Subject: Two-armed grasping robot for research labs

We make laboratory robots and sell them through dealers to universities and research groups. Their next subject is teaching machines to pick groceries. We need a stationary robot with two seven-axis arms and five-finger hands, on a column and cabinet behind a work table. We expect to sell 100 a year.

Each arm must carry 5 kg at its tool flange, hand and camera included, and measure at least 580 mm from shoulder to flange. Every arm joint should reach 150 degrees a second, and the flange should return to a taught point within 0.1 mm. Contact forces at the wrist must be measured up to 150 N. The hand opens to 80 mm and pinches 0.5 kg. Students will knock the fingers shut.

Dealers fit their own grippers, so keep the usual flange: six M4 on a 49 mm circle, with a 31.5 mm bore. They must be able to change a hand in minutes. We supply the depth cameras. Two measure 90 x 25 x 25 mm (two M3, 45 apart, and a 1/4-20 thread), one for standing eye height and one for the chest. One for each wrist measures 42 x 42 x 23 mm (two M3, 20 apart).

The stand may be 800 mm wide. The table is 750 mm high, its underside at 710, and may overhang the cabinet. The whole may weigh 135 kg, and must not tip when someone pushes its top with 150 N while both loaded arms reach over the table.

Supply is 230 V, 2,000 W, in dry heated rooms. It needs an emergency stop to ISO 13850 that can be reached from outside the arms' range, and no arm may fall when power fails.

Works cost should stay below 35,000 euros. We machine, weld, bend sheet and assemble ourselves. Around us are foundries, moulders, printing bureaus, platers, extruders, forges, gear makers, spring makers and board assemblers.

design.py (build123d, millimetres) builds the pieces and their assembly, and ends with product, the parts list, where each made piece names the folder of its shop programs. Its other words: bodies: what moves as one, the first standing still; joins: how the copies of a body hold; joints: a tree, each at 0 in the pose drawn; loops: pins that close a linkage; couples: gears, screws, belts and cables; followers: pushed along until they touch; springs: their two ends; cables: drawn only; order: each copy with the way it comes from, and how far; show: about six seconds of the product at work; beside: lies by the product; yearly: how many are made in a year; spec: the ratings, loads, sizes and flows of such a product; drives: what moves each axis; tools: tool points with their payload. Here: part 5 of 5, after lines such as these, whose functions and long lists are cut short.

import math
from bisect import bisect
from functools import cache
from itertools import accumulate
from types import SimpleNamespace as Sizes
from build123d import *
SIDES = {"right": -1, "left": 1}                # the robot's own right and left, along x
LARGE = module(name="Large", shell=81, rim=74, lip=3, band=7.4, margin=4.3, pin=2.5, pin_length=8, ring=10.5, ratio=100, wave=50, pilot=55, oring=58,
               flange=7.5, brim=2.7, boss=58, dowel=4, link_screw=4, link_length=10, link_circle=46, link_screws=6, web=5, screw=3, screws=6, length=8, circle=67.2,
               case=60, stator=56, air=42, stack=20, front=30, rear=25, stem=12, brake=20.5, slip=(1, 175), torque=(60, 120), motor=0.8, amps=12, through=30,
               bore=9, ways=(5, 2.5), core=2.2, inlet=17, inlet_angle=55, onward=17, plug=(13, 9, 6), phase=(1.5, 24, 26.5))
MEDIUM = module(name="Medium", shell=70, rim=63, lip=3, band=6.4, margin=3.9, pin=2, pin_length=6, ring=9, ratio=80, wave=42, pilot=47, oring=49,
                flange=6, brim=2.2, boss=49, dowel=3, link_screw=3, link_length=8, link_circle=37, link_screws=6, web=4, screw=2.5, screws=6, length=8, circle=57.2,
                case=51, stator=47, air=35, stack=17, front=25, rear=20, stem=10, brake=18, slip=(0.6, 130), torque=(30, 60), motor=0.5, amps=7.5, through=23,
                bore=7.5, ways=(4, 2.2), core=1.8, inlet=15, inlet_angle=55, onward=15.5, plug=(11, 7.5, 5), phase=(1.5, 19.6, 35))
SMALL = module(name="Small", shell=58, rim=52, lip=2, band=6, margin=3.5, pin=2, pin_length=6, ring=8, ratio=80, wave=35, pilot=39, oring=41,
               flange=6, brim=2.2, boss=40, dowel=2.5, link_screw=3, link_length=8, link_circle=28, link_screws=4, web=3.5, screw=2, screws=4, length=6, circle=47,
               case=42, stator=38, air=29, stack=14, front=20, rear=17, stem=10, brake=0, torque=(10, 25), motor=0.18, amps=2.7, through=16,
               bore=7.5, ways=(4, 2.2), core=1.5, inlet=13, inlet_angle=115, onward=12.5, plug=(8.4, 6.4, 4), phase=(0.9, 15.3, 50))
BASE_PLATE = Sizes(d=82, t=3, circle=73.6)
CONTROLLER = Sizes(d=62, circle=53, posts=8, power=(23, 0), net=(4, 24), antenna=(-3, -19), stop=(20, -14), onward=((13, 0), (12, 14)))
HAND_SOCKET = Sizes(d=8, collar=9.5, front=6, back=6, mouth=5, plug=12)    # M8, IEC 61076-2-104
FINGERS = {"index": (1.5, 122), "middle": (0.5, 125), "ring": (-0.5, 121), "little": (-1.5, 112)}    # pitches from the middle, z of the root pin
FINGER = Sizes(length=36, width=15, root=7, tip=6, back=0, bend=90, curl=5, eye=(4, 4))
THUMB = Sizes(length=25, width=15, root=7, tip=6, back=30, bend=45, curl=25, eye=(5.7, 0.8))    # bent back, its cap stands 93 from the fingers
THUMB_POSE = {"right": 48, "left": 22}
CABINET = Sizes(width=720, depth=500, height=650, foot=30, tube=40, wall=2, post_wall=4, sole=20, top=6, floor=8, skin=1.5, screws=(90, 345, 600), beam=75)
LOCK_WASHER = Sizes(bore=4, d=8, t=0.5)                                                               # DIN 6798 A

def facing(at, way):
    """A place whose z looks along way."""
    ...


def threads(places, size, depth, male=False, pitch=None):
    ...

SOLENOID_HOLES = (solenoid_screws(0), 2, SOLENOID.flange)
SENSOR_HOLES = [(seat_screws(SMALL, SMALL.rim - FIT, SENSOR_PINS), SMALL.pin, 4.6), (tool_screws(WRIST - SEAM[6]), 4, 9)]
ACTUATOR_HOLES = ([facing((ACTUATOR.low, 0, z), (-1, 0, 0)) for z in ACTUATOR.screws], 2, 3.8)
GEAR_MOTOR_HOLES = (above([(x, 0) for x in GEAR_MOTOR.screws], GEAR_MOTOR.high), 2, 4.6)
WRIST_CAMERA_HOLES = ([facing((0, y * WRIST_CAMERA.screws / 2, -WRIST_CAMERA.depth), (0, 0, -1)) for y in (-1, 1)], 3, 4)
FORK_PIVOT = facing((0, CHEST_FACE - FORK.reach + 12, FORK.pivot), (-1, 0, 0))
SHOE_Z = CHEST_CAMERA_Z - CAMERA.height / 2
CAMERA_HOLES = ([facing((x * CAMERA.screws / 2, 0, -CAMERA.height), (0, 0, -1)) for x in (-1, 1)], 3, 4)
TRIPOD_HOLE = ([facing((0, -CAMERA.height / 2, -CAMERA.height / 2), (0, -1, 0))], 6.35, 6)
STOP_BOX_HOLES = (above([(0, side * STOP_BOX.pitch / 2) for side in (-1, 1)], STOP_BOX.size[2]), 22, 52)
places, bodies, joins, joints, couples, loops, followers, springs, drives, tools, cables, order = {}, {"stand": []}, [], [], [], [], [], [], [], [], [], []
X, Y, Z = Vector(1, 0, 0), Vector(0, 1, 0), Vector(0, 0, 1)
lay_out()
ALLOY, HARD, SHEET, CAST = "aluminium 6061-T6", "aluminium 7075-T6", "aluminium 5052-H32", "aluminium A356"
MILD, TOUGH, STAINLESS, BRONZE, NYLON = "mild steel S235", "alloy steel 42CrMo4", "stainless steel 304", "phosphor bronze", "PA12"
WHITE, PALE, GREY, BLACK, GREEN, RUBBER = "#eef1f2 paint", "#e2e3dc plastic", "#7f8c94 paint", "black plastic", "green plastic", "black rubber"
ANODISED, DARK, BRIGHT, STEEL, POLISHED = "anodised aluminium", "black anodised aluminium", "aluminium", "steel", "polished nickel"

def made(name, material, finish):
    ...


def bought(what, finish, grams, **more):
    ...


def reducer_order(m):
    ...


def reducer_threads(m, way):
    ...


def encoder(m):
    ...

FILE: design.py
def both(**moves):
    return {f"{side} {joint.replace('_', ' ')}": v[k] if isinstance(v, tuple) else v for joint, v in moves.items() for k, side in enumerate(SIDES)}


REACH = both(J1=(12, -25), J2=(-8, -5), J3=(10, -8), J4=(12, -12), J5=(-15, 10), J6=(-10, -10), J7=(20, -20))    # over the table
CARRY = both(J1=(-15, 10), J2=(-35, -25), J3=(25, -20), J4=(40, 15), J5=(30, -30), J6=(15, 10), J7=(-30, 30))     # lifted, and aside
OPEN = both(**dict.fromkeys(FINGERS, -FINGER.curl), thumb=-THUMB.curl - THUMB.back, thumb_swing=tuple(-a for a in THUMB_POSE.values()))
GRASP = OPEN | both(index=20, middle=24, ring=40, little=50, thumb=-20)

product = {
    "name": "Dual-arm grasping robot",
    "yearly": 100,
    "pieces": {
        "Post": made("Post", MILD, WHITE),
        "Long rail": made("Long rail", MILD, WHITE),
        "Short rail": made("Short rail", MILD, WHITE),
        "Foot plate": made("Foot plate", MILD, WHITE),
        "Floor plate": made("Floor plate", MILD, WHITE),
        "Top plate": made("Top plate", MILD, WHITE),
        "Front panel": made("Front panel", "steel DC01", WHITE),
        "Rear panel": made("Rear panel", "steel DC01", WHITE),
        "Side panel": made("Side panel", "steel DC01", WHITE),
        "Levelling foot": bought("levelling foot M12 with lock nut, 50 across", BLACK, 110, material="steel", threads=threads([Pos(0, 0, CABINET.foot) * Rot(180, 0, 0)], 12, 25, male=True)),
        "Power supply": bought("power supply 230 V to 24 V 42 A 1000 W, with fan, overload cut-out and mounting plate", BRIGHT, 1950),
        "Top hat rail": bought("top-hat rail EN 60715 35 x 7.5", "zinc steel", 90),
        "Mains breaker": bought("two-pole circuit breaker 230 V 16 A, rail clip", "light grey plastic", 220),
        "Safety relay": bought("two-channel safety relay 24 V with manual reset, instant and 0.5 s delayed contacts, rail clip", "light grey plastic", 180),
        "Contactor": bought("two-pole DC contactor 50 A, coil 24 V, rail clip", "light grey plastic", 480),
        "Fuse holder": bought("five-pole fuse holder, two 16 A time-lag, two 2 A and one 4 A, rail clip", "light grey plastic", 380),
        "Terminal block": bought("terminal block for 0 V and earth, 60 A, rail clip", "light grey plastic", 160),
        "Shunt regulator": bought("shunt regulator 27 V with braking resistor, rail clip", "light grey plastic", 350),
        "USB hub": bought("USB 3 hub with two RS-485 ports, 24 V 20 W, rail clip", "light grey plastic", 220),
        "Network switch": bought("five-port Ethernet switch 24 V 3 W, rail clip", "light grey plastic", 170),
        "Stop button": bought("latching emergency stop button, two break contacts", "red plastic", 70, threads=threads([Pos()], 22, 16, male=True, pitch=1.5)),
        "Reset button": bought("push button, one make contact", "blue plastic", 50, threads=threads([Pos()], 22, 16, male=True, pitch=1.5)),
        "Stop box": bought("control station for two 22 buttons, with cord gland", "yellow plastic", 160, threads=threads(STOP_BOX_HOLES[0], 22, 16, pitch=1.5)),
        "Mains switch": bought("two-pole rotary mains switch 230 V 20 A, for a 22 hole", BLACK, 70, threads=threads([Pos()], 22, 16, male=True, pitch=1.5)),
        "Button nut": bought("panel nut M22x1.5", BLACK, 3, threads=threads([Pos()], 22, 2.5, pitch=1.5)),
        "Grommet": bought("rubber grommet for a 60 hole", RUBBER, 12, material="rubber"),
        "Data grommet": bought("rubber grommet for a 25 hole", RUBBER, 3, material="rubber"),
        "Earth stud": {"bought": "STUD M4x10"},
        "Earth screw": bought("pan screw M4x8 with captive toothed lock washer", "zinc steel", 1.7, material="steel", threads=threads([Pos()], 4, 8 - LOCK_WASHER.t, male=True)),
        "Nut M4": bought("nut M4 with captive toothed lock washer", "zinc steel", 0.9, material="steel", threads=threads([Pos(0, 0, 3.2 + LOCK_WASHER.t)], 4, 3.2)),
        "Gland nut": bought("gland lock nut M16x1.5", BLACK, 2, threads=threads([Pos()], 16, 2.5, pitch=1.5)),
        "Cable gland": bought("cable gland M16 with strain relief", BLACK, 9, threads=threads([Pos()], 16, 8, male=True, pitch=1.5)),
        "Column": made("Column", "aluminium 6063-T6", ANODISED),
        "Slot nut": bought("slot nut M6 with sprung ball clip, for a 10 slot", "zinc steel", 12, material="steel", threads=threads([Pos(0, 0, 2)], 6, 8)),
        "Gusset": bought("die-cast corner bracket 80 x 80", ANODISED, 330, material="aluminium"),
        "Shoulder bracket": made("Shoulder bracket", ALLOY, ANODISED),
        "Chest plate": made("Chest plate", ALLOY, ANODISED),
        "Side plate": made("Side plate", ALLOY, ANODISED),
        "Camera fork": made("Camera fork", NYLON, BLACK),
        "Head mount": made("Head mount", NYLON, PALE),
        "Camera shoe": bought("tripod shoe with a 1/4-20 stud", ANODISED, 25, material="aluminium", threads=threads([facing((0, FORK_PIVOT.position.Y, SHOE_Z), -Z)], 6.35, 5, male=True, pitch=1.27)),
        "Wing screw M5x20": bought("wing screw M5x20", "red aluminium", 10, threads=threads([Pos()], 5, 20, male=True)),
        "Knob screw M6x20": bought("knob screw M6x20", BLACK, 8, threads=threads([Pos()], 6, 20, male=True)),
        "Nut M5": {"bought": "ISO4032 M5"},
        "Depth camera": bought("stereo depth camera D435, USB 3, 5 V 3.5 W", ANODISED, 68, threads=threads(*CAMERA_HOLES) + threads(*TRIPOD_HOLE, pitch=1.27)),
        "Depth camera glass": bought("stereo depth camera D435, USB 3, 5 V 3.5 W", BLACK, 4),
        "USB plug": bought("USB Type-C plug, moulded on its lead", BLACK, 4),
        "Base shell": made("Base shell", CAST, WHITE),
        "Base plate": made("Base plate", SHEET, ANODISED),
        "Connector panel": made("Connector panel", SHEET, ANODISED),
        "Controller board": made("Controller board", "FR4", GREEN),
        "Standoff": bought("hexagon standoff M3 x 8, male and female", "brass", 1.5, threads=threads([Pos()], 3, BASE_PLATE.t, male=True) + threads([Pos(0, 0, CONTROLLER.posts)], 3, 6)),
        "Power socket": bought("keyed power socket M16, two poles of 30 V 45 A and two for signals", BRIGHT, 14, threads=threads([Pos()], 16, 12, male=True, pitch=1)),
        "Power socket nut": bought("panel nut 16 x 1", BRIGHT, 2.0, threads=threads([Pos()], 16, 2.5, pitch=1)),
        "Network socket": bought("Ethernet socket M12, X-coded", BRIGHT, 9, threads=threads([Pos()], 12, 12, male=True, pitch=1)),
        "Network socket nut": bought("panel nut 12 x 1", BRIGHT, 1.1, threads=threads([Pos()], 12, 2.5, pitch=1)),
        "Antenna socket": bought("SMA bulkhead socket", BRIGHT, 3, threads=threads([Pos()], 6.35, 7, male=True, pitch=0.7)),
        "Antenna socket nut": bought("panel nut 6.35 x 0.7", BRIGHT, 0.3, threads=threads([Pos()], 6.35, 2.5, pitch=0.7)),
        "Power plug": bought("keyed power plug, two poles of 30 V 45 A and two for signals", BRIGHT, 24),
        "Network plug": bought("Ethernet plug M12, X-coded", BLACK, 8),
        "Antenna": bought("folding rod antenna 2.4 GHz, SMA", BLACK, 8),
        "Shoulder shell": made("Shoulder shell", CAST, WHITE),
        "Upper arm shell": made("Upper arm shell", CAST, WHITE),
        "Upper arm cap": made("Upper arm cap", NYLON, "#26262a paint"),
        "Elbow shell": made("Elbow shell", CAST, WHITE),
        "Forearm shell": made("Forearm shell", CAST, WHITE),
        "Forearm cap": made("Forearm cap", NYLON, "#26262a paint"),
        "Wrist shell": made("Wrist shell", CAST, WHITE),
        "Tool shell": made("Tool shell", CAST, WHITE),
        "Tool cap": made("Tool cap", NYLON, "#26262a paint"),
        "Large housing": made("Large housing", ALLOY, DARK),
        "Large rear housing": made("Large rear housing", ALLOY, DARK),
        "Large cover": made("Large cover", ALLOY, DARK),
        "Large motor shaft": made("Large motor shaft", HARD, ANODISED),
        "Large output flange": made("Large output flange", HARD, BRIGHT),
        "Large shield": made("Large shield", "steel DC01", "zinc steel"),
        "Large brake disc": made("Large brake disc", STAINLESS, STEEL),
        "Large clutch plate": made("Large clutch plate", BRONZE, "bronze"),
        "Large wave spring": bought("nested wave spring for a 25 shaft, 4.2 free, 175 N at 2.9", STEEL, 1.6, material="steel"),
        "Circlip 25": bought("circlip DIN 471 25 x 1.2", "blackened steel", 1.9, material="steel", flexible=True),
        "Large drive board": made("Large drive board", "FR4", GREEN),
        "Large flexspline": bought(reducer_order(LARGE), BRIGHT, 154, material="steel", threads=reducer_threads(LARGE, -1)),
        "Large crossed rollers": bought(reducer_order(LARGE), STEEL, 11, material="steel"),
        "Large circular spline": bought(reducer_order(LARGE), BRIGHT, 138, material="steel", threads=reducer_threads(LARGE, 1)),
        "Large wave generator": bought(reducer_order(LARGE), STEEL, 70, material="steel"),
        "Large stator": bought("frameless brushless motor 56 x 20, 24 V 250 W, 0.8 N m", "copper", 150),
        "Large rotor": bought("frameless brushless motor 56 x 20, 24 V 250 W, 0.8 N m", "blackened steel", 70),
        "Large motor encoder ring": bought(encoder(LARGE), BLACK, 5, material="steel"),
        "Large output encoder ring": bought(encoder(LARGE), BLACK, 3, material="steel"),
        "Large encoder reader": bought(encoder(LARGE), GREEN, 7),
        "Large socket": bought("upright keyed latching board socket, two poles of 30 A, 60 A peak, and two for signals", BLACK, 2.5),
        "Large plug": bought("angled keyed latching crimp plug, two poles of 30 A, 60 A peak, and two for signals", BLACK, 2),
        "Large lead bush": bought("rubber strain relief bush for a 7.5 hole, two cores of 2.2 and one of 1.4", RUBBER, 0.2, material="rubber"),
        "Large dowel": bought("hardened dowel pin ISO 8734 4 m6 x 10", STEEL, 1.0, material="steel"),
        "Large band": bought("flat rubber ring 81 x 7.2", RUBBER, 2.0, material="rubber"),
        "Spacer 25": made("Spacer 25", ALLOY, BRIGHT),
        "Shaft seal 30": made("Shaft seal 30", "PTFE", "white plastic"),
        "O-ring 31.5x1.5": {"bought": "ORING 31.5x1.5"},
        "O-ring 58x1": {"bought": "ORING 58x1"},
        "Medium housing": made("Medium housing", ALLOY, DARK),
        "Medium rear housing": made("Medium rear housing", ALLOY, DARK),
        "Medium cover": made("Medium cover", ALLOY, DARK),
        "Medium motor shaft": made("Medium motor shaft", HARD, ANODISED),
        "Medium output flange": made("Medium output flange", HARD, BRIGHT),
        "Medium shield": made("Medium shield", "steel DC01", "zinc steel"),
        "Medium brake disc": made("Medium brake disc", STAINLESS, STEEL),
        "Medium clutch plate": made("Medium clutch plate", BRONZE, "bronze"),
        "Medium wave spring": bought("nested wave spring for a 20 shaft, 4.2 free, 130 N at 2.9", STEEL, 1.2, material="steel"),
        "Circlip 20": bought("circlip DIN 471 20 x 1.2", "blackened steel", 1.3, material="steel", flexible=True),
        "Medium drive board": made("Medium drive board", "FR4", GREEN),
        "Medium flexspline": bought(reducer_order(MEDIUM), BRIGHT, 102, material="steel", threads=reducer_threads(MEDIUM, -1)),
        "Medium crossed rollers": bought(reducer_order(MEDIUM), STEEL, 6.5, material="steel"),
        "Medium circular spline": bought(reducer_order(MEDIUM), BRIGHT, 92, material="steel", threads=reducer_threads(MEDIUM, 1)),
        "Medium wave generator": bought(reducer_order(MEDIUM), STEEL, 42, material="steel"),
        "Medium stator": bought("frameless brushless motor 47 x 17, 24 V 160 W, 0.5 N m", "copper", 92),
        "Medium rotor": bought("frameless brushless motor 47 x 17, 24 V 160 W, 0.5 N m", "blackened steel", 42),
        "Medium motor encoder ring": bought(encoder(MEDIUM), BLACK, 4, material="steel"),
        "Medium output encoder ring": bought(encoder(MEDIUM), BLACK, 3, material="steel"),
        "Medium encoder reader": bought(encoder(MEDIUM), GREEN, 5),
        "Medium socket": bought("upright keyed latching board socket, two poles of 20 A, 40 A peak, and two for signals", BLACK, 1.6),
        "Medium plug": bought("angled keyed latching crimp plug, two poles of 20 A, 40 A peak, and two for signals", BLACK, 1.2),
        "Medium lead bush": bought("rubber strain relief bush for a 7.5 hole, two cores of 1.8 and one of 1.4", RUBBER, 0.2, material="rubber"),
        "Medium dowel": bought("hardened dowel pin ISO 8734 3 m6 x 8", STEEL, 0.4, material="steel"),
        "Medium band": bought("flat rubber ring 70 x 6.2", RUBBER, 1.5, material="rubber"),
        "Spacer 20": made("Spacer 20", ALLOY, BRIGHT),
        "Shaft seal 25": made("Shaft seal 25", "PTFE", "white plastic"),
        "O-ring 26.5x1.5": {"bought": "ORING 26.5x1.5"},
        "O-ring 49x1": {"bought": "ORING 49x1"},
        "Small housing": made("Small housing", ALLOY, DARK),
        "Small rear housing": made("Small rear housing", ALLOY, DARK),
        "Small cover": made("Small cover", ALLOY, DARK),
        "Small motor shaft": made("Small motor shaft", HARD, ANODISED),
        "Small output flange": made("Small output flange", HARD, BRIGHT),
        "Small shield": made("Small shield", "steel DC01", "zinc steel"),
        "Small drive board": made("Small drive board", "FR4", GREEN),
        "Small flexspline": bought(reducer_order(SMALL), BRIGHT, 63, material="steel", threads=reducer_threads(SMALL, -1)),
        "Small crossed rollers": bought(reducer_order(SMALL), STEEL, 4, material="steel"),
        "Small circular spline": bought(reducer_order(SMALL), BRIGHT, 55, material="steel", threads=reducer_threads(SMALL, 1)),
        "Small wave generator": bought(reducer_order(SMALL), STEEL, 24, material="steel"),
        "Small stator": bought("frameless brushless motor 38 x 14, 24 V 60 W, 0.18 N m", "copper", 48),
        "Small rotor": bought("frameless brushless motor 38 x 14, 24 V 60 W, 0.18 N m", "blackened steel", 24),
        "Small motor encoder ring": bought(encoder(SMALL), BLACK, 3, material="steel"),
        "Small output encoder ring": bought(encoder(SMALL), BLACK, 3, material="steel"),
        "Small encoder reader": bought(encoder(SMALL), GREEN, 3.5),
        "Small socket": bought("upright keyed latching board socket, two poles of 16 A, 25 A peak, and two for signals", BLACK, 0.9),
        "Small plug": bought("angled keyed latching crimp plug, two poles of 16 A, 25 A peak, and two for signals", BLACK, 0.7),
        "Small lead bush": bought("rubber strain relief bush for a 7.5 hole, two cores of 1.5 and one of 1.4", RUBBER, 0.2, material="rubber"),
        "Small dowel": bought("hardened dowel pin ISO 8734 2.5 m6 x 8", STEEL, 0.3, material="steel"),
        "Small band": bought("flat rubber ring 58 x 5.8", RUBBER, 1.1, material="rubber"),
        "Spacer 17": made("Spacer 17", ALLOY, BRIGHT),
        "Shaft seal 20": made("Shaft seal 20", "PTFE", "white plastic"),
        "O-ring 21.5x1.5": {"bought": "ORING 21.5x1.5"},
        "O-ring 41x1": {"bought": "ORING 41x1"},
        "Bearing 6700 inner ring": bought("sealed ball bearing 6700-2RS, 10 x 15 x 4", STEEL, 0.8, material="steel"),
        "Bearing 6700 outer ring": bought("sealed ball bearing 6700-2RS, 10 x 15 x 4", STEEL, 1.5, material="steel"),
        "Bearing 6701 inner ring": bought("sealed ball bearing 6701-2RS, 12 x 18 x 4", STEEL, 1.1, material="steel"),
        "Bearing 6701 outer ring": bought("sealed ball bearing 6701-2RS, 12 x 18 x 4", STEEL, 2.1, material="steel"),
        "Bearing 6703 inner ring": bought("sealed ball bearing 6703-2RS C4, 17 x 23 x 4", STEEL, 1.5, material="steel"),
        "Bearing 6703 outer ring": bought("sealed ball bearing 6703-2RS C4, 17 x 23 x 4", STEEL, 2.8, material="steel"),
        "Bearing 6704 inner ring": bought("sealed ball bearing 6704-2RS C4, 20 x 27 x 4", STEEL, 2.1, material="steel"),
        "Bearing 6704 outer ring": bought("sealed ball bearing 6704-2RS C4, 20 x 27 x 4", STEEL, 3.8, material="steel"),
        "Bearing 6705 inner ring": bought("sealed ball bearing 6705-2RS C4, 25 x 32 x 4", STEEL, 2.5, material="steel"),
        "Bearing 6705 outer ring": bought("sealed ball bearing 6705-2RS C4, 25 x 32 x 4", STEEL, 4.7, material="steel"),
        "Bearing 6706 inner ring": bought("sealed ball bearing 6706-2RS C4, 30 x 37 x 4", STEEL, 3.0, material="steel"),
        "Bearing 6706 outer ring": bought("sealed ball bearing 6706-2RS C4, 30 x 37 x 4", STEEL, 5.5, material="steel"),
        "Key": bought("parallel key ISO 773 2 x 2 x 8", STEEL, 0.25, material="steel"),
        "Seat key": bought("square key DIN 6880 4 x 4 x 5", STEEL, 0.6, material="steel"),
        "Brake solenoid": bought("push solenoid 13 x 12, 24 V, 24 ohm, stroke 1.5, 2.5 N at 5% duty, held on 1 W, with lead and plug", "blackened steel", 10, material="steel", threads=threads(*SOLENOID_HOLES)),
        "Brake plunger": bought("push solenoid 13 x 12, 24 V, 24 ohm, stroke 1.5, 2.5 N at 5% duty, held on 1 W, with lead and plug", STEEL, 1.8, material="steel"),
        "Brake pin": made("Brake pin", TOUGH, STEEL),
        "Brake spring": bought("compression spring, music wire 0.25, coil 3, 12 turns, 10.5 free, 0.16 N a mm", STEEL, 0.05, material="steel"),
        "Bush 5x7x5": bought("PTFE-lined plain bush ISO 3547 5 x 7 x 5", "bronze", 0.7, material="bronze"),
        "Sensor can": made("Sensor can", ALLOY, BRIGHT),
        "Force sensor": bought("six-axis force sensor 200 N, 40 N m, 24 V 1 W, CAN FD with 120 ohm terminator, with tool flange", BRIGHT, 170, material="aluminium", threads=[t for holes in SENSOR_HOLES for t in threads(*holes)]),
        "Hand adapter": made("Hand adapter", ALLOY, BRIGHT),
        "Wrist stub": made("Wrist stub", ALLOY, BRIGHT),
        "Hand socket": bought("four-pole keyed socket M8 with leads, 30 V 4 A", BRIGHT, 4, threads=threads([Pos()], HAND_SOCKET.d, HAND_SOCKET.back, male=True)),
        "Hand plug": bought("four-pole keyed snap-on plug M8, 30 V 4 A", BRIGHT, 4),
        "Lead bracket": made("Lead bracket", ALLOY, DARK),
        "Lead clip 4": bought("nylon P-clip for a 4 cable, 6 wide", BLACK, 0.2),
        "Lead clip 5": bought("nylon P-clip for a 5 cable, 6 wide", BLACK, 0.25),
        "Blanking plug": bought("blanking plug M8x1", BLACK, 0.5, threads=threads([Pos()], HAND_SOCKET.d, HAND_SOCKET.back, male=True)),
        "Palm frame": made("Palm frame", HARD, ANODISED),
        "Knuckle": made("Knuckle", ALLOY, "black anodised aluminium"),
        "Thumb knuckle": made("Thumb knuckle", ALLOY, DARK),
        "Finger first segment": made("Finger first segment", CAST, POLISHED),
        "Finger tip": made("Finger tip", CAST, POLISHED),
        "Finger crossed link": made("Finger crossed link", STAINLESS, STEEL),
        "Thumb first segment": made("Thumb first segment", CAST, POLISHED),
        "Thumb tip": made("Thumb tip", CAST, POLISHED),
        "Thumb crossed link": made("Thumb crossed link", STAINLESS, STEEL),
        "Push link": made("Push link", STAINLESS, STEEL),
        "Finger spring": bought("torsion spring, music wire 0.5, coil 7.2, 6 turns, 0.09 N mm a degree, fitted 130 degrees from free", STEEL, 0.2, material="steel", flexible=True),
        "Thumb spring": bought("torsion spring, music wire 0.5, coil 7.2, 6 turns, 0.09 N mm a degree, fitted 180 degrees from free", STEEL, 0.2, material="steel", flexible=True),
        "Grip pad": made("Grip pad", "rubber NBR", RUBBER),
        "Thumb cap": bought("rubber end cap for an 11 peg", RUBBER, 6, material="rubber"),
        "Actuator case": bought("micro lead screw actuator 12 V 3 W, 100 N, 135 N stalled, stroke 10, with driver and position sensor", BLACK, 19, threads=threads(*ACTUATOR_HOLES)),
        "Actuator rod": bought("micro lead screw actuator 12 V 3 W, 100 N, 135 N stalled, stroke 10, with driver and position sensor", STEEL, 3, material="steel"),
        "Worm drive case": bought("micro worm gear servo 12 V 3 W, 0.4 N m, 0.6 stalled, with hollow output, driver and position sensor", BLACK, 18, threads=threads(*GEAR_MOTOR_HOLES)),
        "Worm drive shaft": bought("micro worm gear servo 12 V 3 W, 0.4 N m, 0.6 stalled, with hollow output, driver and position sensor", STEEL, 3, material="steel"),
        "Thumb yoke": made("Thumb yoke", HARD, BRIGHT),
        "Thumb spindle": made("Thumb spindle", TOUGH, "blackened steel"),
        "Bush 6x8x4": bought("PTFE-lined plain bush ISO 3547 6 x 8 x 4", "bronze", 0.6, material="bronze"),
        "Bush 6x8x6": bought("PTFE-lined plain bush ISO 3547 6 x 8 x 6", "bronze", 0.9, material="bronze"),
        "Thumb carrier": made("Thumb carrier", HARD, ANODISED),
        "Thumb sleeve": made("Thumb sleeve", NYLON, GREY),
        "Hand board": made("Hand board", "FR4", GREEN),
        "Board spacer": bought("nylon spacer 2.2 x 4 x 4", "white plastic", 0.1, material="nylon"),
        "Right back cover": made("Right back cover", NYLON, "#dfe3e4 paint"),
        "Right palm cover": made("Right palm cover", NYLON, GREY),
        "Right outrigger": made("Right outrigger", NYLON, PALE),
        "Left back cover": made("Left back cover", NYLON, "#dfe3e4 paint"),
        "Left palm cover": made("Left palm cover", NYLON, GREY),
        "Left outrigger": made("Left outrigger", NYLON, PALE),
        "Wrist camera": bought("stereo depth camera D405, USB 3, 5 V 2 W", ANODISED, 57, threads=threads(*WRIST_CAMERA_HOLES)),
        "Wrist camera glass": bought("stereo depth camera D405, USB 3, 5 V 2 W", BLACK, 3),
        "Angled USB plug": bought("angled USB 3 Micro-B plug, moulded on its lead", BLACK, 3),
        "Clamp sleeve": bought("knurled compression limiter 4.2 x 6 x 5", "zinc steel", 0.6, material="steel"),
        "Pin 2x6": bought("hardened hinge pin 2 x 6 with a knurled end", STEEL, 0.15, material="steel"),
        "Pin 2x14": bought("hardened hinge pin 2 x 14 with a knurled end", STEEL, 0.35, material="steel"),
        "Set screw M3x4": {"bought": "ISO4026 M3x4"},
        "Button screw M2.5x6": {"bought": "ISO7380 M2.5x6"},
        "Button screw M3x6": {"bought": "ISO7380 M3x6"},
        "Button screw M3x8": {"bought": "ISO7380 M3x8"},
        "Button screw M4x10": {"bought": "ISO7380 M4x10"},
        "Button screw M4x16": {"bought": "ISO7380 M4x16"},
        "Button screw M4x6": {"bought": "ISO7380 M4x6"},
        "Button screw M6x16": {"bought": "ISO7380 M6x16"},
        "Button screw M6x20": {"bought": "ISO7380 M6x20"},
        "Cap screw M12x30": {"bought": "ISO4762 M12x30"},
        "Cap screw M2.5x8": {"bought": "ISO4762 M2.5x8"},
        "Cap screw M2x6": {"bought": "ISO4762 M2x6"},
        "Cap screw M3x8": {"bought": "ISO4762 M3x8"},
        "Cap screw M4x12": {"bought": "ISO4762 M4x12"},
        "Cap screw M4x20": {"bought": "ISO4762 M4x20"},
        "Cap screw M5x20": {"bought": "ISO4762 M5x20"},
        "Pan screw M2x14": {"bought": "ISO7045 M2x14"},
        "Pan screw M2x4": {"bought": "ISO7045 M2x4"},
        "Pan screw M2x5": {"bought": "ISO7045 M2x5"},
        "Pan screw M2x6": {"bought": "ISO7045 M2x6"},
        "Pan screw M2x8": {"bought": "ISO7045 M2x8"},
        "Pan screw M3x6": {"bought": "ISO7045 M3x6"},
        "Sunk screw M2.5x8": {"bought": "ISO10642 M2.5x8"},
        "Sunk screw M2x6": {"bought": "ISO10642 M2x6"},
        "Tapping screw 2.2x9.5": {"bought": "TAPPING 2.2x9.5"},
    },
    "bodies": bodies,
    "joins": joins,
    "joints": joints,
    "couples": couples,
    "loops": loops,
    "followers": followers,
    "springs": springs,
    "drives": drives,
    "tools": tools,
    "cables": cables,
    "order": order,
    "beside": ["Stop box-1", "Stop button-2", "Reset button-1"],
    "show": [{"move": REACH | OPEN, "seconds": 1.6}, {"move": REACH | GRASP, "seconds": 0.9}, {"move": CARRY | GRASP, "seconds": 1.7}, {"move": CARRY | OPEN, "seconds": 0.8}],
    "spec": {"grams": 110000, "volts": 230, "watts": 2000, "mates": [["Force sensor-1", "PCD 49"], ["Force sensor-2", "PCD 49"]]},
}
